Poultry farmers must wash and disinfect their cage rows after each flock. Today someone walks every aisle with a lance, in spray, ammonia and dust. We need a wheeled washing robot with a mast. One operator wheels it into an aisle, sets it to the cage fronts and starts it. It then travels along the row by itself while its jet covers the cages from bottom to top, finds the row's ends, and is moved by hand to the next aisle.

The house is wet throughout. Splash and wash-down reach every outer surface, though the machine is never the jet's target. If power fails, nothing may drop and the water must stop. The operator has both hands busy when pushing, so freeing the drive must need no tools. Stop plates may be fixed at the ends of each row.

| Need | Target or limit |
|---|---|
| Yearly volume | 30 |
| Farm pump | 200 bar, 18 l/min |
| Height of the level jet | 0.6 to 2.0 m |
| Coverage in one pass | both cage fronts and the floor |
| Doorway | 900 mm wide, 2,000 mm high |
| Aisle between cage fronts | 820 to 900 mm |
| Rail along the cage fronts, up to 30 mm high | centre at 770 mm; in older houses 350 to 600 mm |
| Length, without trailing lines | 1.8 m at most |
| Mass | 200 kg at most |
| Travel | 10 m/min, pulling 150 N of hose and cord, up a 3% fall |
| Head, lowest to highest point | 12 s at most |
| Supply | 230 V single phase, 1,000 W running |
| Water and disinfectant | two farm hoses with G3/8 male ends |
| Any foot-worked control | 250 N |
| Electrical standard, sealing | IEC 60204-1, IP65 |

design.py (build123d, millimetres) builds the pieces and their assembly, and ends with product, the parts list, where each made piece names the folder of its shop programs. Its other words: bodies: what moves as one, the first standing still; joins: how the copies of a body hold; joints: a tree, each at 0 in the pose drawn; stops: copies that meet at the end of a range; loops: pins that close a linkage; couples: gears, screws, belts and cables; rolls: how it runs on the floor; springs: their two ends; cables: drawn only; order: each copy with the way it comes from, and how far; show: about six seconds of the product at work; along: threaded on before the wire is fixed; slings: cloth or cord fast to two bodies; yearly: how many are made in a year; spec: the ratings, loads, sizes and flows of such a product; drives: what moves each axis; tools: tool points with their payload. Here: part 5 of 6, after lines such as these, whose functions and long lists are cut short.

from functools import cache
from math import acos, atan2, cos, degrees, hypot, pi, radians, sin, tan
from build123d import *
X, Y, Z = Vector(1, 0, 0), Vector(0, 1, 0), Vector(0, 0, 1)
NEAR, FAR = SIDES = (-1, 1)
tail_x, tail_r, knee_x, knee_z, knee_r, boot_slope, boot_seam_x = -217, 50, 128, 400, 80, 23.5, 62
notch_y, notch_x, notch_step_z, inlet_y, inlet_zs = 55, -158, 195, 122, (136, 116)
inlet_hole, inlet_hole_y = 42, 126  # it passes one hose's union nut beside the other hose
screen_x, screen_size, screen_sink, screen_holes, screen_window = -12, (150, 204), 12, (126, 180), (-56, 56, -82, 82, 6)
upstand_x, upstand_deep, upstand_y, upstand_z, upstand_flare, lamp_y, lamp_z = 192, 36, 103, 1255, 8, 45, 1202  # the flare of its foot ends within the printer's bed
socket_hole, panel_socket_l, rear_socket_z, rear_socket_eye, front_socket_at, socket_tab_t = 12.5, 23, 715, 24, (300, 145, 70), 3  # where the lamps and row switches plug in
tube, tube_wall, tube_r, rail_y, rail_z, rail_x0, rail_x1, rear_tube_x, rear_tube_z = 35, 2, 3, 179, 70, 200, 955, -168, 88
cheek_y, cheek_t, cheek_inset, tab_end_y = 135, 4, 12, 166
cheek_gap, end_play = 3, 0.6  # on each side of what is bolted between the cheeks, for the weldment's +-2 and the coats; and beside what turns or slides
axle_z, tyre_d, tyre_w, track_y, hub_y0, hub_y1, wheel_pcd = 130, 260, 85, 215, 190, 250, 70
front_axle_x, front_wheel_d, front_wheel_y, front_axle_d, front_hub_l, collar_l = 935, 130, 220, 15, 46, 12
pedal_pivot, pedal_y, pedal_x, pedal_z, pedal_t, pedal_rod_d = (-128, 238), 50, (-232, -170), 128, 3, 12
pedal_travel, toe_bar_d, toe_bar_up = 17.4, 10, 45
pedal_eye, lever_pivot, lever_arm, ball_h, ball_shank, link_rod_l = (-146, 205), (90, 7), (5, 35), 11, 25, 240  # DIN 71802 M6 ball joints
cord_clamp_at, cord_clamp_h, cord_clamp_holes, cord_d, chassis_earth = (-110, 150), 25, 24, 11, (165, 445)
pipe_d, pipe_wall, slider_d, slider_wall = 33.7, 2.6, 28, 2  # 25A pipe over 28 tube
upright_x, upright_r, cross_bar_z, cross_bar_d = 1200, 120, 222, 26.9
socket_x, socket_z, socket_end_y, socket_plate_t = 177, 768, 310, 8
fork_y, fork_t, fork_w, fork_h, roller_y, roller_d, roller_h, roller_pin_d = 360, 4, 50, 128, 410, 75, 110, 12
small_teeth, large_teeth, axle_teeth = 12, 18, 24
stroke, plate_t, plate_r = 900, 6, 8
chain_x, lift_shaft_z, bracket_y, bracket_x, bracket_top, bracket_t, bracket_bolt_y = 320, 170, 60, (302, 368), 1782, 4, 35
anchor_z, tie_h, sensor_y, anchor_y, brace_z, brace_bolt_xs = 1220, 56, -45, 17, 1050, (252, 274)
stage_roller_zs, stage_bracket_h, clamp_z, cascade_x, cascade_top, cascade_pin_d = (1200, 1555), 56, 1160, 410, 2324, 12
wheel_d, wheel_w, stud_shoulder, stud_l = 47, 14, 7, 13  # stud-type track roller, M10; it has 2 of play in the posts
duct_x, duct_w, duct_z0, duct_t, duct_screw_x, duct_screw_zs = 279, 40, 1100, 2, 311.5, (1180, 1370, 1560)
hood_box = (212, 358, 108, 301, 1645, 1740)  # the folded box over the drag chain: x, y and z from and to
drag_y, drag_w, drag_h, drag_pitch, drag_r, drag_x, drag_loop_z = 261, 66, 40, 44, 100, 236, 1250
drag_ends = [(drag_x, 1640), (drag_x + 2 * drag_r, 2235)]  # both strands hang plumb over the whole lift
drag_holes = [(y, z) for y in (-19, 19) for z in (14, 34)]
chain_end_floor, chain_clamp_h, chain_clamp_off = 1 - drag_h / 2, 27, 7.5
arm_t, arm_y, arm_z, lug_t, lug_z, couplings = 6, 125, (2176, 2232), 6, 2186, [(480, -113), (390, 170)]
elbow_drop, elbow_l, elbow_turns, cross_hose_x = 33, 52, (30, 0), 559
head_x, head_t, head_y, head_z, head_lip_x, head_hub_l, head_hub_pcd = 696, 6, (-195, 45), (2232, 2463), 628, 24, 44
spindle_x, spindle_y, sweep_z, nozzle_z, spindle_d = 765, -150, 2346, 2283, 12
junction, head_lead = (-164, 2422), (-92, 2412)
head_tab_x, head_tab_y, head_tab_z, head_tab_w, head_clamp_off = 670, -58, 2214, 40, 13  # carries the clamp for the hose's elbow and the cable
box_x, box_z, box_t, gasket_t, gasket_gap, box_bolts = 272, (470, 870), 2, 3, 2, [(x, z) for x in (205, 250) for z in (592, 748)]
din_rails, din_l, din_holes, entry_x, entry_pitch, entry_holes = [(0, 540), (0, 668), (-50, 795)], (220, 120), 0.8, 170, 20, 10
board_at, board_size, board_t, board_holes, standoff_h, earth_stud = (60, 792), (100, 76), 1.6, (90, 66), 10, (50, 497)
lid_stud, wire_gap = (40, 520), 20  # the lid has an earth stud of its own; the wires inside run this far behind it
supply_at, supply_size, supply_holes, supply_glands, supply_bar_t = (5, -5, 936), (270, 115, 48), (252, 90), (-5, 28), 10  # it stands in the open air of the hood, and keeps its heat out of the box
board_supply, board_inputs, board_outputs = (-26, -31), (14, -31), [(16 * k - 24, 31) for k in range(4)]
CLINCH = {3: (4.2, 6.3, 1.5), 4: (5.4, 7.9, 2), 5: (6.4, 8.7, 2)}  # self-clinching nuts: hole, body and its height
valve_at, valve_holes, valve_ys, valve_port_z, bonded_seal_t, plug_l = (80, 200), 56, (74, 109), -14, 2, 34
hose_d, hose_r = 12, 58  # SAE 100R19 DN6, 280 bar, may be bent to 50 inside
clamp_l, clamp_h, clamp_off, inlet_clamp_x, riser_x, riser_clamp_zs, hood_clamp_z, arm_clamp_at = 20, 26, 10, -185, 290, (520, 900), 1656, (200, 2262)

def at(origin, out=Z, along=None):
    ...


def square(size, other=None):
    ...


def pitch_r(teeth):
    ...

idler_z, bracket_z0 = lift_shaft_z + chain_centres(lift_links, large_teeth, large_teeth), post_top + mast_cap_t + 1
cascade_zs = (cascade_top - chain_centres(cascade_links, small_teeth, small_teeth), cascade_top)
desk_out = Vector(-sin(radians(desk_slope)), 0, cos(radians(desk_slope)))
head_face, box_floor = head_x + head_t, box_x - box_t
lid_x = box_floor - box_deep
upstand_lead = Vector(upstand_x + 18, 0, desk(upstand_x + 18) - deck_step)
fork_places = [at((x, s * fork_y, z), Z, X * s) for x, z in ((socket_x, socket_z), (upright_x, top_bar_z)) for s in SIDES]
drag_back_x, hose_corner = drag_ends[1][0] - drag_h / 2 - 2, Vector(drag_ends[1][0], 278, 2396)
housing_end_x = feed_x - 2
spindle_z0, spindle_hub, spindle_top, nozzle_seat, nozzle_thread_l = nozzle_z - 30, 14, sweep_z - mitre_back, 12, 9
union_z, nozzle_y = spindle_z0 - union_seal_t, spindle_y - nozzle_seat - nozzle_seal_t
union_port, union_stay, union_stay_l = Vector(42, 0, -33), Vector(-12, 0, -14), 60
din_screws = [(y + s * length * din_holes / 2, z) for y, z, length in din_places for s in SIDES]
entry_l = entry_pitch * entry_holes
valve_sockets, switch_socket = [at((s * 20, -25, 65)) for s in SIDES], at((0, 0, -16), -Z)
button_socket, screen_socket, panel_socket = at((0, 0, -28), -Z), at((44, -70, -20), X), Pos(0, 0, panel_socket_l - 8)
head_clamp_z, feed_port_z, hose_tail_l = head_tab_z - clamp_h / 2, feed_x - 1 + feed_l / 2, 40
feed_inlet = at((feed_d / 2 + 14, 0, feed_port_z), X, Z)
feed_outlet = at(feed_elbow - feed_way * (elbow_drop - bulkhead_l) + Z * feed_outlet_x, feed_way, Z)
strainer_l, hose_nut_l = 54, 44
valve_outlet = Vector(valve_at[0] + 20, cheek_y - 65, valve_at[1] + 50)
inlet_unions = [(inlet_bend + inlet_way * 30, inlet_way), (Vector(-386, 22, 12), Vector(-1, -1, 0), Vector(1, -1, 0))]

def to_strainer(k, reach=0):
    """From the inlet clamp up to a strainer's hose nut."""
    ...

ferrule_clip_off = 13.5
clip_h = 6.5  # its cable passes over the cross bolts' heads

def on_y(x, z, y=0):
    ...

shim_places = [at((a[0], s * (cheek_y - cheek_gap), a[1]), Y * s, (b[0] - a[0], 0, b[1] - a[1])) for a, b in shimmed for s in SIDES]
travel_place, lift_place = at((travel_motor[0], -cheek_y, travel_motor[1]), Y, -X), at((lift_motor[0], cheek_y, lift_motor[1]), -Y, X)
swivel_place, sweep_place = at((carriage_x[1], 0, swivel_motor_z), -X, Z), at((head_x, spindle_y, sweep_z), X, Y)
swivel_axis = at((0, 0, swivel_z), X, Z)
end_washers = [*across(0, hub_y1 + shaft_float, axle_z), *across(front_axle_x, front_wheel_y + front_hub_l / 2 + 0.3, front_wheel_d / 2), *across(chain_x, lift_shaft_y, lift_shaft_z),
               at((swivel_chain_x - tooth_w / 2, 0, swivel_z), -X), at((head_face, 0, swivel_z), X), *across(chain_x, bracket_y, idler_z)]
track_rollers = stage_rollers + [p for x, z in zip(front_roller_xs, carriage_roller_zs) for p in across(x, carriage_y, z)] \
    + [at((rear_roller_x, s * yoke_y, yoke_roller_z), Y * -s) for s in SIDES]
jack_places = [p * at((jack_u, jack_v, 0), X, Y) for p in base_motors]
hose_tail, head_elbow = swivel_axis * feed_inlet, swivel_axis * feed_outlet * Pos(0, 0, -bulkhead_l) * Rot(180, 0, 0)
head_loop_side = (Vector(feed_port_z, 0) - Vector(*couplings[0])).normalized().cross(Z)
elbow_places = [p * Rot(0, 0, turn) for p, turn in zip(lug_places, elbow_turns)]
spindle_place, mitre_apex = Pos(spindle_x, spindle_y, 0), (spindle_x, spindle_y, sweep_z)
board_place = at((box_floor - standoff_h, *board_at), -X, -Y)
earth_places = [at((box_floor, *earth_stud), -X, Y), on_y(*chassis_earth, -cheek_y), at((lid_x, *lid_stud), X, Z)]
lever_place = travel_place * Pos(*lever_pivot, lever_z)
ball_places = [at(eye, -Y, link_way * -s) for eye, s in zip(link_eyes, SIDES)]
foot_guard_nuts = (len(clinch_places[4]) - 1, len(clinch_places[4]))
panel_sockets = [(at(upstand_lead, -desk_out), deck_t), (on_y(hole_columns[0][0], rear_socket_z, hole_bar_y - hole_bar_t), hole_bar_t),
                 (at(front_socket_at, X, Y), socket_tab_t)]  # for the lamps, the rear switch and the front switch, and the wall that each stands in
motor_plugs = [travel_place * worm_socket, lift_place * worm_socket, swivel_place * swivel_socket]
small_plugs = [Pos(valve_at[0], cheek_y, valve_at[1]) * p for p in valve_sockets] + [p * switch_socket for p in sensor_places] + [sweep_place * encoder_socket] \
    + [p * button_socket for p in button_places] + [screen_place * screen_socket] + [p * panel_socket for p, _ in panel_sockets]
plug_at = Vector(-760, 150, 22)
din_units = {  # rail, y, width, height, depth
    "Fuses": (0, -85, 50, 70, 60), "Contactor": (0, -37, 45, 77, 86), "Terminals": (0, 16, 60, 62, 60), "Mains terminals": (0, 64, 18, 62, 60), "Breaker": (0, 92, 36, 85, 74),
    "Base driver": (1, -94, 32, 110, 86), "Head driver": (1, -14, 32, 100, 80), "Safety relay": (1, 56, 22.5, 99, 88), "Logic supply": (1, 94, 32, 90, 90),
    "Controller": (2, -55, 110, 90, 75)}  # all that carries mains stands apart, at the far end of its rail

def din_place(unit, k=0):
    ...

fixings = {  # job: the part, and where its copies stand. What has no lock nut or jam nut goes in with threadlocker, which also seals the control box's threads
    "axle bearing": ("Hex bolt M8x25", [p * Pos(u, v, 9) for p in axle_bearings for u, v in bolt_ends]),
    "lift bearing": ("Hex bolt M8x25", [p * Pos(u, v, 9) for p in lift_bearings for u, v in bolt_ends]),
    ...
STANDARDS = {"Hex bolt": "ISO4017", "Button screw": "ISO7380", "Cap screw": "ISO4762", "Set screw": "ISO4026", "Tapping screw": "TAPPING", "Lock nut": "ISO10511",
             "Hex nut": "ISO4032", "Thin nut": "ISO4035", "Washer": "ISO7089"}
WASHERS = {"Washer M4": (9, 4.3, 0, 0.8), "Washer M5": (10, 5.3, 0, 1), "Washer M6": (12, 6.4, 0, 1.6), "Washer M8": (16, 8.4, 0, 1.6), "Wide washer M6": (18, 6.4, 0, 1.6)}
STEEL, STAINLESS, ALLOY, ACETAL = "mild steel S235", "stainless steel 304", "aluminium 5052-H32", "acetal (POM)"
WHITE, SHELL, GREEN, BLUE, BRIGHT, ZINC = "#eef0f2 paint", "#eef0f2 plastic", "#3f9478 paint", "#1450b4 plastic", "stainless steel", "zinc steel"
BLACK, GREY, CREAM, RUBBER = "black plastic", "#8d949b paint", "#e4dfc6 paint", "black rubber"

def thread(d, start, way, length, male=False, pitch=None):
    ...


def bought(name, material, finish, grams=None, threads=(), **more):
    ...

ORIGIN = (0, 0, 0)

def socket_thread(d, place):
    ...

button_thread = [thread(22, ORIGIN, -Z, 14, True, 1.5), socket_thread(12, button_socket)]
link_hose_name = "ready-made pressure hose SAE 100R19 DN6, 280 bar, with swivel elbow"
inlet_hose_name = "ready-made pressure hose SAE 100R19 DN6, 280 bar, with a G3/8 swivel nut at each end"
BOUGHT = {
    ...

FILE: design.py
    **{name: bought("through-bore rotary union for a 20 mm shaft, one passage DN5, 8L ports, 250 bar", STAINLESS, BRIGHT,
                    threads=[thread(14, port.position, -Plane(port).z_dir, 12, True, 1.5)]) for name, port in (("Swivel union body", feed_inlet), ("Swivel union rotor", feed_outlet))},
    "Hose corner": bought(link_hose_name, STAINLESS, BRIGHT),
    "Link hose": bought(link_hose_name, "rubber NBR", RUBBER, tube=hose_d),
    "Inlet union": bought(inlet_hose_name, "brass", "brass", threads=[thread(16.662, (0, 0, 60), -Z, 12, pitch=1.337)]),
    "Hose nut": bought(inlet_hose_name, "brass", "brass", threads=[thread(16.662, ORIGIN, Z, 11, pitch=1.337)]),
    "Inlet hose": bought(inlet_hose_name, "rubber NBR", RUBBER, tube=hose_d),
    "Nozzle": bought("flat jet nozzle G1/4, size 055, 200 bar", STAINLESS, BRIGHT, threads=[thread(13.157, ORIGIN, -Z, nozzle_thread_l, True, 1.337)]),
    "Union rotor": bought("rotary union M12x1, 250 bar", STAINLESS, BRIGHT, threads=[thread(12, ORIGIN, Z, 13, pitch=1)]),
    "Union body": bought("rotary union M12x1, 250 bar", STAINLESS, BRIGHT, threads=[thread(6, union_stay, -X, 9)]),
    "Valve block": bought("twin solenoid valve G3/8 with check valves, normally shut, 24 V 12 W, IP65, 250 bar", "brass", "brass", 2300,
                          [thread(16.662, (-40, y - cheek_y, valve_port_z), X, 11, pitch=1.337) for y in valve_ys] + [thread(6, (s * valve_holes / 2, 0, 0), -Y, 12) for s in SIDES]
                          + [socket_thread(12, p) for p in valve_sockets]),
    "Strainer": bought("in-line strainer G3/8, 250 bar", "brass", "brass",
                       threads=[thread(16.662, ORIGIN, -Z, 10 + bonded_seal_t, True, 1.337), thread(16.662, (0, 0, strainer_l), -Z, 14, True, 1.337)]),
    "Mains plug": bought("mains plug 230 V 16 A with 30 mA residual current breaker and off, on and test buttons, IP66", "rubber", "#77797c rubber", 380),
    "Junction box": bought("junction box 52 x 50 x 28, IP67", "aluminium", "#c9d2da paint", 110, [thread(5, (0, s * 14, 0), -X, 13) for s in SIDES]),
    "Screen": bought("touch panel 7 inch, 24 V 6 W, with M12 socket, IP66 front and rear", "ABS", "#4b5257 plastic", 620,
                     [thread(4, (u, v, 0), Z, 5.8) for u, v in square(*screen_holes)] + [socket_thread(12, screen_socket)]),
    "Stop button": bought("emergency stop button 22 mm, two NC contacts, with M12 socket, IP67 front and rear", "PA6", "#c8231c plastic", 60, button_thread),
    "Start button": bought("push button 22 mm, green, with M12 socket, IP67 front and rear", "PA6", "#1f6b4c plastic", 30, button_thread),
    "Pause button": bought("push button 22 mm, red, with M12 socket, IP67 front and rear", "PA6", "#a02a2a plastic", 30, button_thread),
    "Button nut": bought("ring nut M22x1.5", "PA6", BLACK, threads=[thread(22, ORIGIN, Z, 5, pitch=1.5)]),
    "Lamp": bought("LED pilot lamp 16 mm, red, 24 V 0.4 W, IP67", "PC", "#f4848c plastic", 10, [thread(16, ORIGIN, -Z, 14, True, 1)]),
    "Lamp nut": bought("ring nut M16x1", "PA6", BLACK, threads=[thread(16, ORIGIN, Z, 4, pitch=1)]),
    "Entry plate": bought("cable entry plate with ten clamping grommets, IP65", "PA6", BLACK),
    "Motor plug": bought("keyed hybrid plug M17, 20 A, IP67", "zinc", "zinc", 45, [thread(17, ORIGIN, Z, 9, pitch=1)]),
    "Small plug": bought("keyed plug M12, 4 A, IP67", "PA6", BLACK, 12, [thread(12, ORIGIN, Z, 9, pitch=1)]),
    "Panel socket": bought("keyed panel socket M12, 4 A, IP67", "brass", "chrome", 15, [thread(12, ORIGIN, Z, panel_socket_l, True, 1)]),
    "Head grommet": bought("rubber grommet for a 14 mm hole", "rubber", RUBBER),
    "Hose grommet": bought(f"slit grommet for two 12 mm hoses in a {inlet_hole} mm hole", "rubber", RUBBER),
    **{f"Clinch nut M{d}": {"bought": f"CLINCH M{d}"} for d in CLINCH}, "Earth stud": {"bought": "STUD M5x16"},
    "Earth lock washer": bought("serrated lock washer DIN 6798 A5", STAINLESS, BRIGHT), "Earth lug": bought("angled ring lug M5, 2.5 mm2", "copper", "tin"),
    "Long DIN rail": bought(f"top-hat rail EN 60715 35 x 7.5 x {din_l[0]}", "steel", ZINC), "Short DIN rail": bought(f"top-hat rail EN 60715 35 x 7.5 x {din_l[1]}", "steel", ZINC),
    "Breaker": bought("two-pole overcurrent circuit breaker 230 V 10 A", "PA6", "light grey plastic", 220),
    "Mains terminals": bought("covered terminal block 230 V for live, neutral and earth, with end partition", "PA6", "orange plastic", 60),
    "Contactor": bought("DC contactor 63 A, coil 24 V 3 W", "PA6", "light grey plastic", 480),
    "Safety relay": bought("emergency stop relay 24 V 2 W", "PA6", "yellow plastic", 180),
    "Terminals": bought("terminal block 24 V, two 10 mm2 ways and eight small ways", "PA6", "grey plastic", 180),
    "Fuses": bought("fuse block 24 V, five ways: 15 A, 15 A, 5 A, 5 A and 3 A", "PA6", BLACK, 140),
    "Power supply": bought("sealed power supply 230 V to 24 V 40 A 960 W, 60 A for 4 s, IP67", "aluminium", "aluminium", 3000),
    "Logic supply": bought("power supply 230 V to 24 V 2.5 A 60 W, current limited", "ABS", "light grey plastic", 280),
    "Base driver": bought("motor driver 24 V 10 A, 20 A peak", "ABS", "dark grey plastic", 300),
    "Head driver": bought("motor driver 24 V 4 A, 8 A peak", "ABS", "dark grey plastic", 220),
    "Controller": bought("programmable controller 24 V 8 W, 16 inputs, 8 outputs", "ABS", "dark grey plastic", 420),
    "Board spacer": bought("hexagon spacer M3 x 10, male and female", "brass", "brass", threads=[thread(3, ORIGIN, -Z, 4, True), thread(3, (0, 0, standoff_h), -Z, 6)]),
    **{name: {"bought": f"{STANDARDS[name.rsplit(' ', 1)[0]]} {name.rsplit(' ', 1)[1]}", "finish": BRIGHT} for name, _ in fixings.values() if name != "Wide washer M6"}}


def c(name, *numbers):
    """Copies of one piece."""
    return [f"{name}-{k}" for k in numbers or (1,)]


def first(*names):
    return [f"{name}-1" for name in names]


def every(name, count):
    return c(name, *range(1, count + 1))


def fixed(job, *which):
    """The copies of a job's screws or nuts: all, or those at these places in its list."""
    name, places = fixings[job]
    before = sum(len(p) for other, (piece, p) in list(fixings.items())[:list(fixings).index(job)] if piece == name)
    return c(name, *[before + k + 1 for k in which or range(len(places))])


def joined(how, copy, others):
    return [[copy, other, how] for other in others]


def pairs(how, a, b):
    return [[one, other, how] for one, other in zip(a, b)]


# ---------------------------------------------------------------- what moves as one
def roller_body(k):
    return "stage" if k <= 4 else "carriage"


bodies = {
    "frame": first("Base plate"),
    "drive axle": [*first("Drive axle", "Axle sprocket", "Axle spacer", "Wheel hub", "Drive dog", "Free hub", "Hub bush", "Drive pin", "Hub key"), *every("Long key", 2), *fixed("sprocket", 5),
                   *fixed("wheel"), *fixed("shaft end", 0, 1), *fixed("hub"), *fixed("insert", 0, 1, 2, 3),
                   *[copy for name in ("Bearing insert", "Drive rim", "Drive tyre", "End washer") for copy in c(name, 1, 2)]],
    "travel output": [*first("Travel output", "Small sprocket"), *fixed("sprocket", 0)],
    **{f"front wheel {k}": c("Front disc", k) + c("Front tyre", k) for k in (1, 2)},
    **{f"guide roller {k}": c("Guide roller", k) for k in range(1, 5)},
    "pedal": first("Pedal", "Toe bar", "Ball stud") + fixed("ball stud nut", 0),
    "link rod": first("Link rod") + every("Ball socket", 2) + fixed("link rod nut"),
    "freewheel lever": first("Freewheel lever") + c("Ball stud", 2) + fixed("ball stud nut", 1),
    "lift output": [*first("Lift output"), *c("Small sprocket", 2), *fixed("sprocket", 1)],
    "lift shaft": [*first("Lift shaft"), *c("Key", 1, 2), *c("Large sprocket", 1, 2), *c("Bearing insert", 3, 4), *c("End washer", 5, 6), *fixed("shaft end", 4, 5),
                   *fixed("sprocket", 3, 4), *fixed("insert", 4, 5, 6, 7)],
    "top idler": first("Top idler"),
    "stage": [*first("Near stage post", "Far stage post", "Stage head", "Stage tie", "Stage foot", "Switch flag", "Near track", "Far track", "Cascade chain", "Cascade pin",
                     "Take-up fork", "Take-up pin", "Attachment link", "Link packing"), *fixed("link", 0, 1, 2, 3), *fixed("roller nut", 0, 1, 2, 3),
              *[copy for job in ("track", "cascade pin", "cascade pin washer", "pad", "pad washer", "pad shim", "take-up", "take-up nut") for copy in fixed(job)],
              *[copy for name in ("Lower bracket", "Upper bracket", "Track bar", "Cascade spacer", "Take-up spacer") for copy in every(name, 2)],
              *every("Slide pad", 4), *every("Roller stud", 4)],
    **{f"cascade idler {k}": c("Cascade idler", k) for k in (1, 2)},
    "carriage": [*first("Carriage", "Carriage tie", "Yoke", "Hose arm", "Hose corner", "Link hose", "Swivel gearmotor", "Swivel chain", "Swivel housing", "Swivel seal",
                        "Swivel union body", "Hose tail", "Cable clamp", "Corner clamp", "Ferrule clip"),
                 *c("Attachment link", 3), *c("Link packing", 3), *c("Drag chain end", 2), *c("Chain clamp", 2), *c("Motor plug", 3),
                 *[copy for name in ("Hose lug", "Side guide", "Hose coupling", "Bulkhead nut", "Hose elbow", "Swivel bearing outer") for copy in every(name, 2)],
                 *c("Roller stud", *range(5, 11)), *fixed("link", 8, 9, 10, 11), *fixed("drag chain nut", 4, 5, 6, 7), *fixed("roller nut", *range(4, 10)),
                 *fixed("clamp", 3), *fixed("clamp nut", 3),
                 *[copy for job in ("drag chain on arm", "swivel", "swivel motor", "swivel motor washer", "side guide", "side guide washer",
                                    "chain clamp on arm", "corner clamp", "corner clamp nut", "union peg") for copy in fixed(job)]],
    "swivel output": [*first("Swivel output"), *c("Small sprocket", 3), *fixed("sprocket", 2)],
    "head": [*first("Swivel shaft", "Swivel spacer", "Head hub", "Head plate", "Sweep gearmotor", "Sweep encoder", "Spindle block", "Bearing cap", "Spindle seal",
                    "Spindle bearing outer", "Tail bearing outer", "Union body", "Union stay", "Nozzle guard", "Junction box", "Head grommet", "Head clamp", "Swivel union rotor"),
             *c("Small plug", 5), *c("Large sprocket", 3), *c("Key", 3), *c("Hub key", 2), *c("Hose elbow", 3), *c("End washer", 7, 8),
             *[copy for name in ("Swivel bearing inner", "Swivel sleeve", "Spacer post") for copy in every(name, 2)],
             *fixed("shaft end", 6, 7), *fixed("clamp", 4), *fixed("clamp nut", 4),
             *[copy for job in ("bearing cap", "union stay nut", "head hub", "sweep motor", "junction box", "head lip", "guard post", "guard") for copy in fixed(job)]],
    "sweep output": [*first("Sweep output", "Mitre gear"), *fixed("mitre", 0)],
    "nozzle": [*first("Spindle", "Gear spacer", "Spindle bearing inner", "Tail bearing inner", "Nozzle", "Nozzle seal", "Union rotor", "Union seal"), *c("Mitre gear", 2),
               *fixed("mitre", 1)],
    **{f"track roller {k}": c("Track roller", k) for k in range(1, len(track_rollers) + 1)}}

cheeks, posts, stage_posts = first("Near cheek", "Far cheek"), first("Near post", "Far post"), first("Near stage post", "Far stage post")
rail_units = [first("Fuses", "Contactor", "Terminals", "Mains terminals", "Breaker"), every("Base driver", 2) + every("Head driver", 2) + first("Safety relay", "Logic supply"),
              first("Controller")]
extensions = every("Long extension", 2) + every("Short extension", 2)
rails = every("Long DIN rail", 2) + first("Short DIN rail")
joins = [  # the steel frames are MIG welded, stainless tube is TIG welded
    *joined("weld", "Base plate-1", every("Rail", 2) + cheeks + first("Socket tab")), *joined("weld", "End tube-1", every("Rail", 2)),
    *pairs("weld", every("Weld nut M6", 2), every("Rail", 2)),
    *[j for cheek_copy in cheeks for j in joined("weld", cheek_copy, first("Rear tube", "Handrail bar", "Seam bridge") + every("Seam bar", 3) + every("Supply bar", 2))],
    *pairs("weld", every("Jack lug", 2), cheeks), *pairs("weld", every("Extension plug", 4), extensions), ["Pedal-1", "Toe bar-1", "weld"],
    *joined("weld", "Control box-1", every("Box end", 2) + first("Box rim")), *joined("weld", "Box rim-1", every("Box end", 2)),
    *pairs("weld", every("Tube sleeve", 6), ["End tube-1"] * 3 + ["End tube-2"] * 3),
    *pairs("weld", every("Hole bar", 4), cheeks[:1] * 2 + cheeks[1:] * 2), *joined("weld", "Handrail bar-1", every("Spigot", 2)),
    *joined("weld", "End tube-2", every("Upright", 2)), *joined("weld", "Cross bar-1", every("Upright", 2)), *joined("weld", "Top bar-1", every("Leg", 2)),
    *pairs("weld", every("Socket", 2), every("Socket plate", 2)), *pairs("weld", every("Rear arm", 2) + every("Front arm", 2), every("Roller fork", 4)),
    *[j for post in posts for j in joined("weld", post, every("Mast tie", 3) + first("Mast brace", "Mast web", "Mast cap"))], *pairs("weld", every("Mast foot", 2), posts),
    ["Mast cap-1", "Cap lug-1", "weld"], ["Idler bracket-1", "Idler foot-1", "weld"], ["Chain hood-1", "Hood rib-1", "weld"],
    *[j for post in stage_posts for j in joined("weld", post, first("Stage head", "Stage tie", "Stage foot"))], ["Near stage post-1", "Switch flag-1", "weld"],
    *pairs("weld", every("Lower bracket", 2) + every("Upper bracket", 2), stage_posts * 2),
    *joined("weld", "Carriage-1", first("Carriage tie", "Yoke", "Hose arm")), *joined("weld", "Hose arm-1", every("Hose lug", 2)),
    *joined("weld", "Handrail-1", every("Stay", 2)), *pairs("weld", every("Stay", 2), every("Stay plate", 2)),
    *joined("glue", "Near shell-1", c("Shell post", 1, 2, 3)), *joined("glue", "Far shell-1", c("Shell post", 4, 5, 6)),
    ["Lid gasket-1", "Box lid-1", "glue"], *pairs("glue", every("Cable clip", 4), ["Rail-2", "Upright-2", "Long extension-2", "Long extension-2"]),
    ["Duct cover-1", "Duct-1", "snap"], ["Drive pin-1", "Drive dog-1", "snap"], ["Edge trim-1", "Boot panel-1", "clamp"], ["Ferrule clip-1", "Hose coupling-1", "clamp"],
    *joined("crimp", "Link hose-1", ["Hose coupling-2", "Hose corner-1"]), *joined("crimp", "Inlet hose-1", ["Hose nut-1", "Inlet union-1"]),
    *joined("press", "Control box-1", every("Clinch nut M3", 4) + every("Clinch nut M4", len(din_screws)) + every("Clinch nut M5", 2 * len(box_bolts)) + first("Earth stud")),
    *pairs("press", c("Clinch nut M4", *range(len(din_screws) + 1, len(din_screws) + 5)), c("Box end", 1, 1, 2, 2)), *joined("press", "Foot guard-1", c("Clinch nut M4", *foot_guard_nuts)),
    ["Near cheek-1", "Earth stud-2", "press"], ["Box lid-1", "Earth stud-3", "press"], ["Free hub-1", "Hub bush-1", "press"], ["Take-up fork-1", "Take-up pin-1", "press"],
    ["Spindle block-1", "Tail bearing outer-1", "press"],
    *joined("press", "Swivel housing-1", every("Swivel bearing outer", 2) + first("Swivel seal")), *joined("press", "Bearing cap-1", first("Spindle bearing outer", "Spindle seal")),
    *[j for rail, units in zip(rails, rail_units) for j in joined("snap", rail, units)]]


def hinge(name, on, place, limits=None, moves=None, **more):
    return {"name": name, "type": "hinge", "on": on, "moves": moves or name, "at": list(place.position), "axis": list(Plane(place).z_dir),
            **({"range": limits} if limits else {}), **more}


def slide(name, on, moves):
    return {"name": name, "type": "slide", "on": on, "moves": moves, "at": [cascade_x, 0, clamp_z], "axis": [0, 0, 1], "range": [-stroke, 0]}


joints = [
    hinge("travel", "frame", on_y(0, axle_z), moves="drive axle"), hinge("travel output", "frame", travel_place),
    *[hinge(f"front wheel {k + 1}", "frame", on_y(front_axle_x, front_wheel_d / 2, s * front_wheel_y)) for k, s in enumerate(SIDES)],
    *[hinge(f"guide roller {k + 1}", "frame", p * Pos(0, roller_y - fork_y, 0)) for k, p in enumerate(fork_places)],
    hinge("pedal", "frame", at((pedal_pivot[0], 0, pedal_pivot[1]), -Y), [0, pedal_travel]),
    hinge("link rod", "pedal", ball_places[0] * Pos(0, 0, ball_h)),
    hinge("freewheel lever", "frame", lever_place, holds_by=first("Freewheel lever", "Travel gearmotor")),  # its detent keeps the pedal down until a toe lifts the toe bar
    slide("lift", "frame", "stage"), slide("carriage", "stage", "carriage"),
    hinge("lift shaft", "frame", on_y(chain_x, lift_shaft_z)), hinge("lift output", "frame", lift_place), hinge("top idler", "frame", on_y(chain_x, idler_z)),
    *[hinge(f"cascade idler {k + 1}", "stage", on_y(cascade_x, z)) for k, z in enumerate(cascade_zs)],
    hinge("swivel", "carriage", swivel_axis * Pos(0, 0, housing_end_x), [-90, 190], "head"), hinge("swivel output", "carriage", swivel_place),
    hinge("sweep", "head", spindle_place * Pos(0, 0, nozzle_z), [-45, 45], "nozzle"), hinge("sweep output", "head", sweep_place),
    *[hinge(f"track roller {k + 1}", roller_body(k + 1), p * Pos(0, 0, stud_shoulder + wheel_w / 2)) for k, p in enumerate(track_rollers)]]


def chain_drive(follows, drive, wheels, chain):
    return {"follows": follows, "drive": drive, "between": wheels, "belt": chain}

couples = [
    chain_drive("travel output", "travel", first("Small sprocket", "Axle sprocket"), "Travel chain-1"),
    {"follows": "lift shaft", "drive": "lift", "ratio": -degrees(1 / pitch_r(large_teeth)), "between": first("Large sprocket", "Attachment link")},
    chain_drive("lift output", "lift shaft", ["Small sprocket-2", "Large sprocket-2"], "Motor chain-1"),
    chain_drive("top idler", "lift shaft", first("Top idler", "Large sprocket"), "Lift chain-1"),
    {"follows": "carriage", "drive": "lift", "ratio": 1, "between": c("Attachment link", 3, 2)},
    {"follows": "cascade idler 1", "drive": "lift", "ratio": -degrees(1 / pitch_r(small_teeth)), "between": ["Cascade idler-1", "Attachment link-2"]},
    chain_drive("cascade idler 2", "cascade idler 1", c("Cascade idler", 2, 1), "Cascade chain-1"),
    chain_drive("swivel output", "swivel", ["Small sprocket-3", "Large sprocket-3"], "Swivel chain-1"),
    {"follows": "sweep output", "drive": "sweep", "ratio": -1, "between": every("Mitre gear", 2)}]


# ---------------------------------------------------------------- cables and hoses
def lead(d, finish, *corners):
    """A cable past corners (x, y, z); one may also name the body that carries it (or those before and after its bend), and how far from it the bend begins."""
    corners = [tuple(q) for q in corners]
    points = [Vector(*q[:3]) for q in corners]
    body = [[e for e in q[3:] if isinstance(e, str)] or ["frame"] for q in corners]
    bend = [0, *[next((e for e in q[3:] if not isinstance(e, str)), 4.5 * d) for q in corners[1:-1]], 0]
    through = []
    for k, (a, b) in enumerate(zip(points, points[1:])):
        way, length = (b - a).normalized(), (b - a).length
        share = min(1, length / (bend[k] + bend[k + 1]))
        spots = [(body[k][-1], bend[k] * share), (body[k + 1][0], length - bend[k + 1] * share)]
        if spots[1][1] - spots[0][1] < 2:
            spots = [(body[k + 1][0], length)] if k == len(points) - 2 else spots[:1]
        through += [[name, list(a + way * s), list(way)] for name, s in spots]
    return {"d": d, "finish": finish, "through": through}


def pressure_hose(*corners):
    """A hose past these corners, each bent to hose_r."""
    points = [Vector(*tuple(q)[:3]) for q in corners]
    turns = [0, *[(b - a).get_angle(d - b) for a, b, d in zip(points, points[1:], points[2:])], 0]
    return lead(hose_d, RUBBER, *[(*q, max(1, hose_r * tan(radians(turn / 2)))) for q, turn in zip(corners, turns)])


def on(body, *corners):
    return [(*q, body) for q in corners]


def out_of(place, straight):
    """From the tail of a plug, straight on."""
    return [tuple((place * Pos(0, 0, plug_l + s)).position) for s in (0, straight)]


def gland(k, *heights):
    """Straight through the k-th grommet of an entry plate."""
    return [(entry_x, entry_pitch * (k + 0.5) - entry_l / 2, z) for z in heights]


def terminal(name, end, dy=0, k=0, lane=entry_x):
    """From the front into the lower (-1) or upper (1) terminals of a unit on a rail."""
    place, (high, deep) = din_place(name, k).position, din_units[name][3:]
    return [(x, place.Y + dy, place.Z + end * (high / 2 - 7)) for x in (lane, box_floor - deep + 14)]


def board_terminal(u, v, lane=entry_x):
    spot = (board_place * Pos(u, v, board_t)).position
    return [(lane, spot.Y, spot.Z), tuple(spot)]


def wire(a, b, d=4, finish="#20242a plastic"):
    lane = lambda ends: [(wire_x, *ends[0][1:]), ends[1]]
    return lead(d, finish, *lane(a)[::-1], *lane(b))


def up_the_mast(x, y, lane, top, *bend):
    """Up the duct, across the chain hood at the height top, and round the drag chain to the carriage."""
    (x0, z0), (x1, z1), low = *drag_ends, drag_loop_z - drag_r
    return [(x, y, z0 - 140), (x, y, top, *bend), (x0, lane, top, *bend), (x0, lane, z0 - 150), (x0, lane, low, drag_r, "stage"), (x1, lane, low, drag_r, "stage"),
            (x1, lane, z1, "carriage")]


def head_cable(k):
    """From a head driver through the clamps at both ends of the drag chain, round the loop over it, which stays ahead of the chain hood, and down through the clamp on the hose arm."""
    y, s, x = 10 * k, SIDES[k], drag_back_x + clamp_h / 2
    lane, clamp_y = drag_y + drag_holes[0][0] + s * chain_clamp_off, arm_clamp_at[0] + s * clamp_off
    return [*terminal("Head driver", 1, 0, k)[::-1], *gland(5 + k, 830, 925), (292 - y / 2, 90 + y, 985), (294 - y * 0.7, 101 + y / 2, 1090), (308, 104 + y, 1230),
            *up_the_mast(308, 116 + y, lane, hood_box[5] - 34, 27),
            *on("carriage", (drag_ends[1][0], lane, 2304, 27), (376 + y, lane + 2, 2304, 30), (358, lane + 116, 2372 - y, 55), (392, lane + 72, 2448 + 1.6 * y, 55), (x, clamp_y, 2425, 60),
                (x, clamp_y, 2185, 40))]


def under_desk(place, drop, k):
    """From a button's plug, past the power supply, to the k-th grommet."""
    start, turn = out_of(place, drop)
    return [start, turn, *gland(k, turn[2], 862)]


def behind(k, straight):
    """From the back of a panel socket, straight on."""
    return [tuple((panel_sockets[k][0] * Pos(0, 0, -9 - s)).position) for s in (0, straight)]


def supply_lead(k, to_x):
    return [(x, supply_at[1] + supply_glands[k], supply_at[2] + 22) for x in (supply_at[0] + supply_size[0] / 2 - 8, to_x)]


def elbow_tail(k, reach):
    return tuple((elbow_places[k] * Pos(elbow_l + reach, 0, -elbow_drop)).position)


def over_to(start, end, top):
    """Up from the near coupling, and over to the upright line through end."""
    return on("carriage", (start.X, start.Y, top), (end.X, end.Y, top))


def lug_way(place, *heights):
    return [tuple((place * Pos(11, 0, z)).position) for z in heights]


CORD, EARTH, clip_x, clip_z = "#8c8e91 rubber", "#7fae2e plastic", upright_x - pipe_d / 2 - clip_h, rail_z + pipe_d / 2 + clip_h
clamp_y, riser_y, wire_x = cord_clamp_h / 2 - cheek_y, cheek_y - cheek_gap - plate_t - hose_d / 2 - 3, lid_x + wire_gap
lamp_way = lambda s, y: upstand_lead + Y * y + desk_out * s
port = Vector(spindle_x, spindle_y, union_z) + union_port
beside_coupling, beside_union, head_loop_z = Vector(*couplings[0]) + head_loop_side * ferrule_clip_off, Vector(574, -42), 2436
# Rails: mains 230 V 5 A from the plug, whose 30 mA breaker is also the main switch and guards the cord, by the mains terminals and the 10 A breaker to both supplies.
# The earth core ends on the mains terminals, from where one lead of 2.5 mm2 goes to the stud in the control box, one to the stud on the chassis,
# and a slack one to the stud on the box's lid, which stays earthed while it is off (IEC 60204-1).
# Logic: 24 V 2.5 A from the logic supply by the terminals to controller, screen, safety relay and switches (1 A in all).
# Power: 24 V 40 A (60 A for 4 s) from the sealed supply on 10 mm2, by the terminals and the contactor to the fuses: 15 A and 2.5 mm2 to each base driver,
# 5 A and 1 mm2 to each head driver, 3 A and 0.5 mm2 to the output board. All drives at their rating take 27 A, and the hardest start 43 A.
# The stop button's two contacts go to the safety relay, which tells the controller and drops the contactor: motors stop, brakes set, valves shut.
# Travel and lift motors (10 A, 20 A peak) with encoder and brake (0.6 A): one hybrid cable each to its base driver, the brake cores on to the output board.
# The travel motor's cable also brings the freewheel contact: the controller starts no program while the pedal is down.
# Swivel (3.5 A) and sweep (1.5 A) motors with their encoders: one hybrid cable each through duct and drag chain to its head driver, clamped at both ends
# of the chain. The sweep motor's is a torsion cable, whose free loop winds round the swivel union, behind the head plate and out of the jet.
# Valves (2 x 0.5 A): by the terminals to the output board. Row switches, proximity switches, buttons, lamps and screen: to the controller.
# Each of these has a keyed M12 plug outside the control box, which is wired and shut before they are fitted; the two lamps share one.
# Heat: a washing pass takes about 12 A and leaves 29 W in the painted box, which warms it by 15 to 20 K.
cables = [
    lead(cord_d, CORD, plug_at, (-660, 136, 7), (-540, 100, 7, 90), (-330, -20, 70, 90), (-215, -80, 118), (-165, clamp_y, cord_clamp_at[1], 40),
         (-40, clamp_y, cord_clamp_at[1]), (-10, -105, 280), (95, 0, 335), *gland(8, 405), *terminal("Mains terminals", -1, 3)),
    lead(10, RUBBER, *out_of(motor_plugs[0], 50), (*gland(3, 438)[0], 22), *gland(3, 510), *terminal("Base driver", -1, -8, lane=lid_x + 12)),
    lead(10, RUBBER, *out_of(motor_plugs[1], 45), (*gland(5, 438)[0], 22), *gland(5, 510), *terminal("Base driver", -1, -4, 1, lid_x + 12)),
    *[lead(4, RUBBER, *out_of(p, 42), (150, -10 + 3 * s, 345), (entry_x, -10 + 3 * s, 400), (entry_x, -10 + 3 * s, 482),
           (205, 2 + 3 * s, 484), *terminal("Terminals", -1, 3 * s - 16, lane=206)) for s, p in zip(SIDES, small_plugs)],
    lead(6, CORD, (upright_x + 16, fork_y + 20, 873), (1162, fork_y + 20, 873), (1160, 290, 715, 80), (clip_x, rail_y, 600, 50), (clip_x, rail_y, clip_z, 96),
         (1000, rail_y, clip_z), (890, 146, clip_z), (830, rail_y - tube / 2 - clip_h, rail_z),
         (460, rail_y - tube / 2 - clip_h, rail_z), *out_of(small_plugs[11], 50)[::-1]),
    lead(6, CORD, *behind(2, 51), (240, 0, 62), (240, 0, 370), *gland(6, 420, 490), *terminal("Terminals", -1, 8)),
    lead(6, CORD, (socket_x - 16, fork_y + 20, 861), (204, fork_y + 20, 861), (206, 310, 815), (204, 290, 735), *out_of(small_plugs[10], 36)[::-1]),
    lead(6, CORD, *behind(1, 22), (206, 165, 438), (206, 85, 438), *gland(7, 438, 485), *terminal("Terminals", -1, 24)),
    lead(4, RUBBER, *out_of(small_plugs[2], 45), *gland(2, 380, 500), (lid_x + 7, -40, 590), (lid_x + 7, -40, 735), *terminal("Controller", -1, 15)),
    lead(4, RUBBER, *out_of(small_plugs[3], 19), (236, sensor_y, 1188), (288, sensor_y, 1188), (288, sensor_y, 1090), *gland(2, 980, 858), *terminal("Controller", 1, 9)),
    lead(5, RUBBER, *under_desk(small_plugs[5], 22, 8), (lid_x + 7, 50, 800), *terminal("Safety relay", 1, lane=lid_x + 7)),
    *[lead(4, RUBBER, *under_desk(p, 22, 0)[:-1], *terminal("Controller", 1, -35)) for p in small_plugs[6:8]],
    lead(6, RUBBER, *out_of(small_plugs[8], 30), *gland(1, 985, 900), *terminal("Controller", 1, -15)),
    *[lead(3, RUBBER, (upstand_x + 20, s * lamp_y, lamp_z), (upstand_x + 31, s * lamp_y, lamp_z), (upstand_x + 28, s * 14, lamp_z - 6), lamp_way(35, 1.6 * s), lamp_way(9, 1.6 * s))
      for s in SIDES],
    lead(4, RUBBER, *out_of(small_plugs[9], 20), (200, -45, 990), *gland(3, 915), *terminal("Controller", 1, 25)),
    lead(8, RUBBER, *head_cable(1), *on("carriage", (480, 215, 2100), (535, 195, 1985, 60), *out_of(motor_plugs[2], 55)[::-1])),
    lead(8, RUBBER, *head_cable(0), *on("carriage", (540, 185, 2180), (536, -155, 2168), (beside_coupling.X, beside_coupling.Y, 2260, 22)),
         *[(*q, hose_r) for q in over_to(beside_coupling, beside_union, head_loop_z + 9)], (*tuple(beside_union)[:2], head_clamp_z, hose_r, "carriage", "head"),
         *on("head", (head_tab_x - 20, head_tab_y - head_clamp_off, head_clamp_z, 8), (990, head_tab_y - head_clamp_off, head_clamp_z, 70), (875, head_lead[0], head_lead[1], 40), (620, *head_lead), (620, junction[0] + 13, junction[1] + 8),
             (head_x - 38, junction[0] + 13, junction[1] + 8))),
    lead(6, RUBBER, *on("head", (head_x - 38, junction[0] - 13, junction[1] + 8), (622, junction[0] - 13, junction[1] + 8), (618, -205, 2478), *out_of(small_plugs[4], 68)[::-1])),
    lead(4, EARTH, *lug_way(earth_places[1], 11, 30), (150, -85, 445), (150, 80, 445), *gland(9, 445, 490), *terminal("Mains terminals", -1, -5, lane=lid_x + 12)),
    lead(7, CORD, *supply_lead(1, 155), (entry_x, 90, 945), *gland(9, 850), (wire_x, 104, 800), *terminal("Breaker", 1, 12, lane=wire_x)),
    lead(11, RUBBER, *supply_lead(0, entry_x), *gland(4, 820), (entry_x, 0, 640), *terminal("Terminals", 1, -16)),
    # inside the control box
    wire(terminal("Mains terminals", -1, -5), lug_way(earth_places[0], 100, 11), 4, EARTH),
    lead(4, EARTH, *lug_way(earth_places[2], 11, 26), (entry_x, lid_stud[0] - 20, 650), (entry_x, lid_stud[0] + 19, 650), *terminal("Mains terminals", 1, -5)),
    wire(terminal("Mains terminals", 1, 3), terminal("Breaker", -1), 5), wire(terminal("Breaker", 1), terminal("Logic supply", -1), 5),
    wire(terminal("Logic supply", 1), terminal("Terminals", 1, 24), 5), wire(terminal("Terminals", 1, -25), terminal("Contactor", -1), 8),
    wire(terminal("Contactor", 1, -12), terminal("Fuses", -1), 8),
    *[wire(terminal("Fuses", 1, 10 * (2 * n + k) - 20), terminal(name, -1, 8, k), 7 - 2 * n) for n, name in enumerate(("Base driver", "Head driver")) for k in (0, 1)],
    wire(terminal("Fuses", 1, 20), board_terminal(*board_supply)),
    wire(terminal("Terminals", 1, 18), terminal("Safety relay", -1)), wire(terminal("Safety relay", 1, -6), terminal("Contactor", 1, 12)),
    wire(terminal("Terminals", 1, 10), terminal("Controller", -1, 36), 6), wire(terminal("Safety relay", 1, 6), terminal("Controller", -1, 0), 3),
    *[wire(terminal("Terminals", 1, 6 * k - 4), board_terminal(*board_outputs[k])) for k in (0, 1)],
    wire(terminal("Controller", -1, 48), board_terminal(*board_inputs), 5),
    *[wire(terminal("Base driver", 1, 8, k), board_terminal(*board_outputs[2 + k])) for k in (0, 1)],
    *[wire(terminal("Controller", -1, -20), terminal(name, 1, -8, k), 3) for name in ("Base driver", "Head driver") for k in (0, 1)],
    # water and disinfectant, 200 bar: these are ready-made SAE 100R19 DN6 hoses, drawn as cables
    pressure_hose(inlet_unions[1][0], (-340, 68, 12), (tail_x - 31, inlet_y, inlet_zs[1]), *to_strainer(1)),
    pressure_hose(valve_outlet, (valve_outlet.X, valve_outlet.Y, 312), (252, 10, 312), (riser_x, cheek_y - clamp_h / 2, 372),
                  (riser_x, cheek_y - clamp_h / 2, brace_z - 100), (riser_x, riser_y, brace_z - 45), (riser_x, riser_y, duct_z0),
                  *up_the_mast(riser_x, hood_box[2] + 2 + clamp_h / 2, hose_corner.Y, hood_box[5] - 14), (*hose_corner - Z * 105, "carriage")),
    pressure_hose(*on("carriage", elbow_tail(1, 0), elbow_tail(1, cross_hose_x - elbow_tail(1, 0)[0]),
                      elbow_tail(0, (cross_hose_x - elbow_tail(0, 0)[0]) / cos(radians(elbow_turns[0]))), elbow_tail(0, 0))),
    # No hose crosses the swivel: one lies on the carriage and ends on the union's body, the next begins on its rotor and lies on the head.
    pressure_hose((*couplings[0], lug_z + lug_t + 104, "carriage"), *over_to(Vector(*couplings[0]), hose_tail.position, head_loop_z),
                  (*(hose_tail * Pos(0, 0, hose_tail_l)).position, "carriage")),
    pressure_hose(*on("head", (head_elbow * Pos(elbow_l, 0, -elbow_drop)).position, (790, head_tab_y + head_clamp_off, head_clamp_z), (970, -24, head_clamp_z),
                      (970, port.Y, port.Z), port)),
]


# ---------------------------------------------------------------- order of assembly
def put(copies, way=None, travel=60):
    """One step for these copies, or for a group."""
    copies = [copies] if isinstance(copies, str) else copies
    return [{"put": copies, **({"from": list(way.normalized()), "travel": travel} if way else {})}]


def each(copies, ways, travel=60):
    """One step a copy, each from its own way."""
    return [step for copy, way in zip(copies, ways) for step in put(copy, way, travel)]


def along(copies, *moves):
    return [{"put": [copies] if isinstance(copies, str) else copies, "path": [list(move) for move in moves]}]


def laid(*copies, how="wound"):  # a chain is laid round its sprockets and closed with its connecting link, a ready-made hose is bent into place
    return [{"put": list(copies), "in_place": how}]


def screwed(job, *which, travel=None):
    name, places = fixings[job]
    travel = travel or (32 if "nut" in name else 14 if name in WASHERS else float(name.split("x")[-1]) + 2)
    steps = {}
    for copy, k in zip(fixed(job, *which), which or range(len(places))):
        steps.setdefault(tuple(round(v, 6) for v in Plane(places[k]).z_dir), []).append(copy)
    return [step for way, copies in steps.items() for step in put(copies, Vector(way), travel)]


def group(name, *steps):
    return [{"group": name, "steps": [step for some in steps for step in some]}]


def unit(names, k):
    return [f"{name}-{k}" for name in names]


OUT = (-Y, Y)


def rollers(*numbers):
    return [step for k in numbers for step in put(unit(("Roller stud", "Track roller"), k), Plane(track_rollers[k - 1]).z_dir,
                                                  stud_l + 1) + screwed("roller nut", k - 1, travel=10)]


def shaft_ends(*numbers):
    return [step for k in numbers for step in put(c("End washer", k), Plane(end_washers[k - 1]).z_dir, 10) + screwed("shaft end", k - 1)]


def plugged(name, places, *numbers):
    return [step for k in numbers for step in put(c(name, k), Plane(places[k - 1]).z_dir, 10)]


def socketed(k):
    """The k-th panel socket and its nut."""
    way = Plane(panel_sockets[k - 1][0]).z_dir
    return put(c("Panel socket", k), -way, panel_socket_l + 2) + put(c("Thin nut M12x1", 4 + k), way, panel_socket_l)


def bearings(job, numbers, nut_travel=None):
    return each([unit(("Flange bearing", "Bearing insert"), k) for k in numbers], OUT, 120) + screwed(job) + screwed(job + " nut", travel=nut_travel) \
        + screwed("insert", *range(2 * numbers[0] - 2, 2 * numbers[1]))


def gearmotor(name, k, way, *more):
    return group(name.lower() + " drive", put(first(name + " gearmotor", name + " output", *more)), put(c("Small sprocket", k), way, 40), screwed("sprocket", k - 1))


def studded(k):
    """A base gearmotor's studs come through the cheek from outside; its nuts are tightened last, once the jack screw has tensioned the chain."""
    four, inward, clear = range(4 * k, 4 * k + 4), -OUT[k], X * (120 - 240 * k)
    return group(f"studs {k + 1}", put(c("Motor strap", k + 1)), screwed("gearmotor", *four)) + put(f"@studs {k + 1}", OUT[k], 100) \
        + screwed("gearmotor washer", *four) + along(fixed("gearmotor nut", *four[:2]), inward * 14, clear) + along(fixed("gearmotor nut", *four[2:]), inward * 14, -clear) \
        + group(f"jack {k + 1}", put(fixed("jack", k)), put(fixed("jack nut", k), -Plane(jack_places[k]).z_dir, 30)) + put(f"@jack {k + 1}", Plane(jack_places[k]).z_dir, 30)


def clamped(copy, k):
    return put(copy, Plane(fixings["clamp"][1][k]).z_dir * (-1 if k == 5 else 1), 20) + screwed("clamp", k) + screwed("clamp nut", k, travel=14)


def shims(*numbers):
    return each(c("Cheek shim", *numbers), [-Plane(shim_places[k - 1]).x_dir for k in numbers], 65)


def guide(k):
    s = (k - 1) % 2
    arm = c("Rear arm" if k < 3 else "Front arm", s + 1)
    bolts = (k - 2, k - 1)
    switch = put(c("Switch strap", k // 2), -Y, 20) + screwed("switch strap", *bolts) + screwed("switch strap nut", *bolts, travel=10) + put(c("Switch angle", k // 2), -Y, 50) \
        + screwed("switch angle", *bolts) + screwed("switch angle nut", *bolts, travel=14) if s else []
    return group(f"guide {k}", put(c("Roller fork", k)), put(arm, -OUT[s]), switch, group(f"roller {k}", put(c("Guide roller", k)), put(c("Roller pin", k), Z, 125)),
                 put(f"@roller {k}", OUT[s], 80), screwed("roller pin washer", 2 * k - 2, 2 * k - 1, travel=10),
                 screwed("roller pin", 2 * k - 2, 2 * k - 1)) + put(f"@guide {k}", OUT[s], 160)
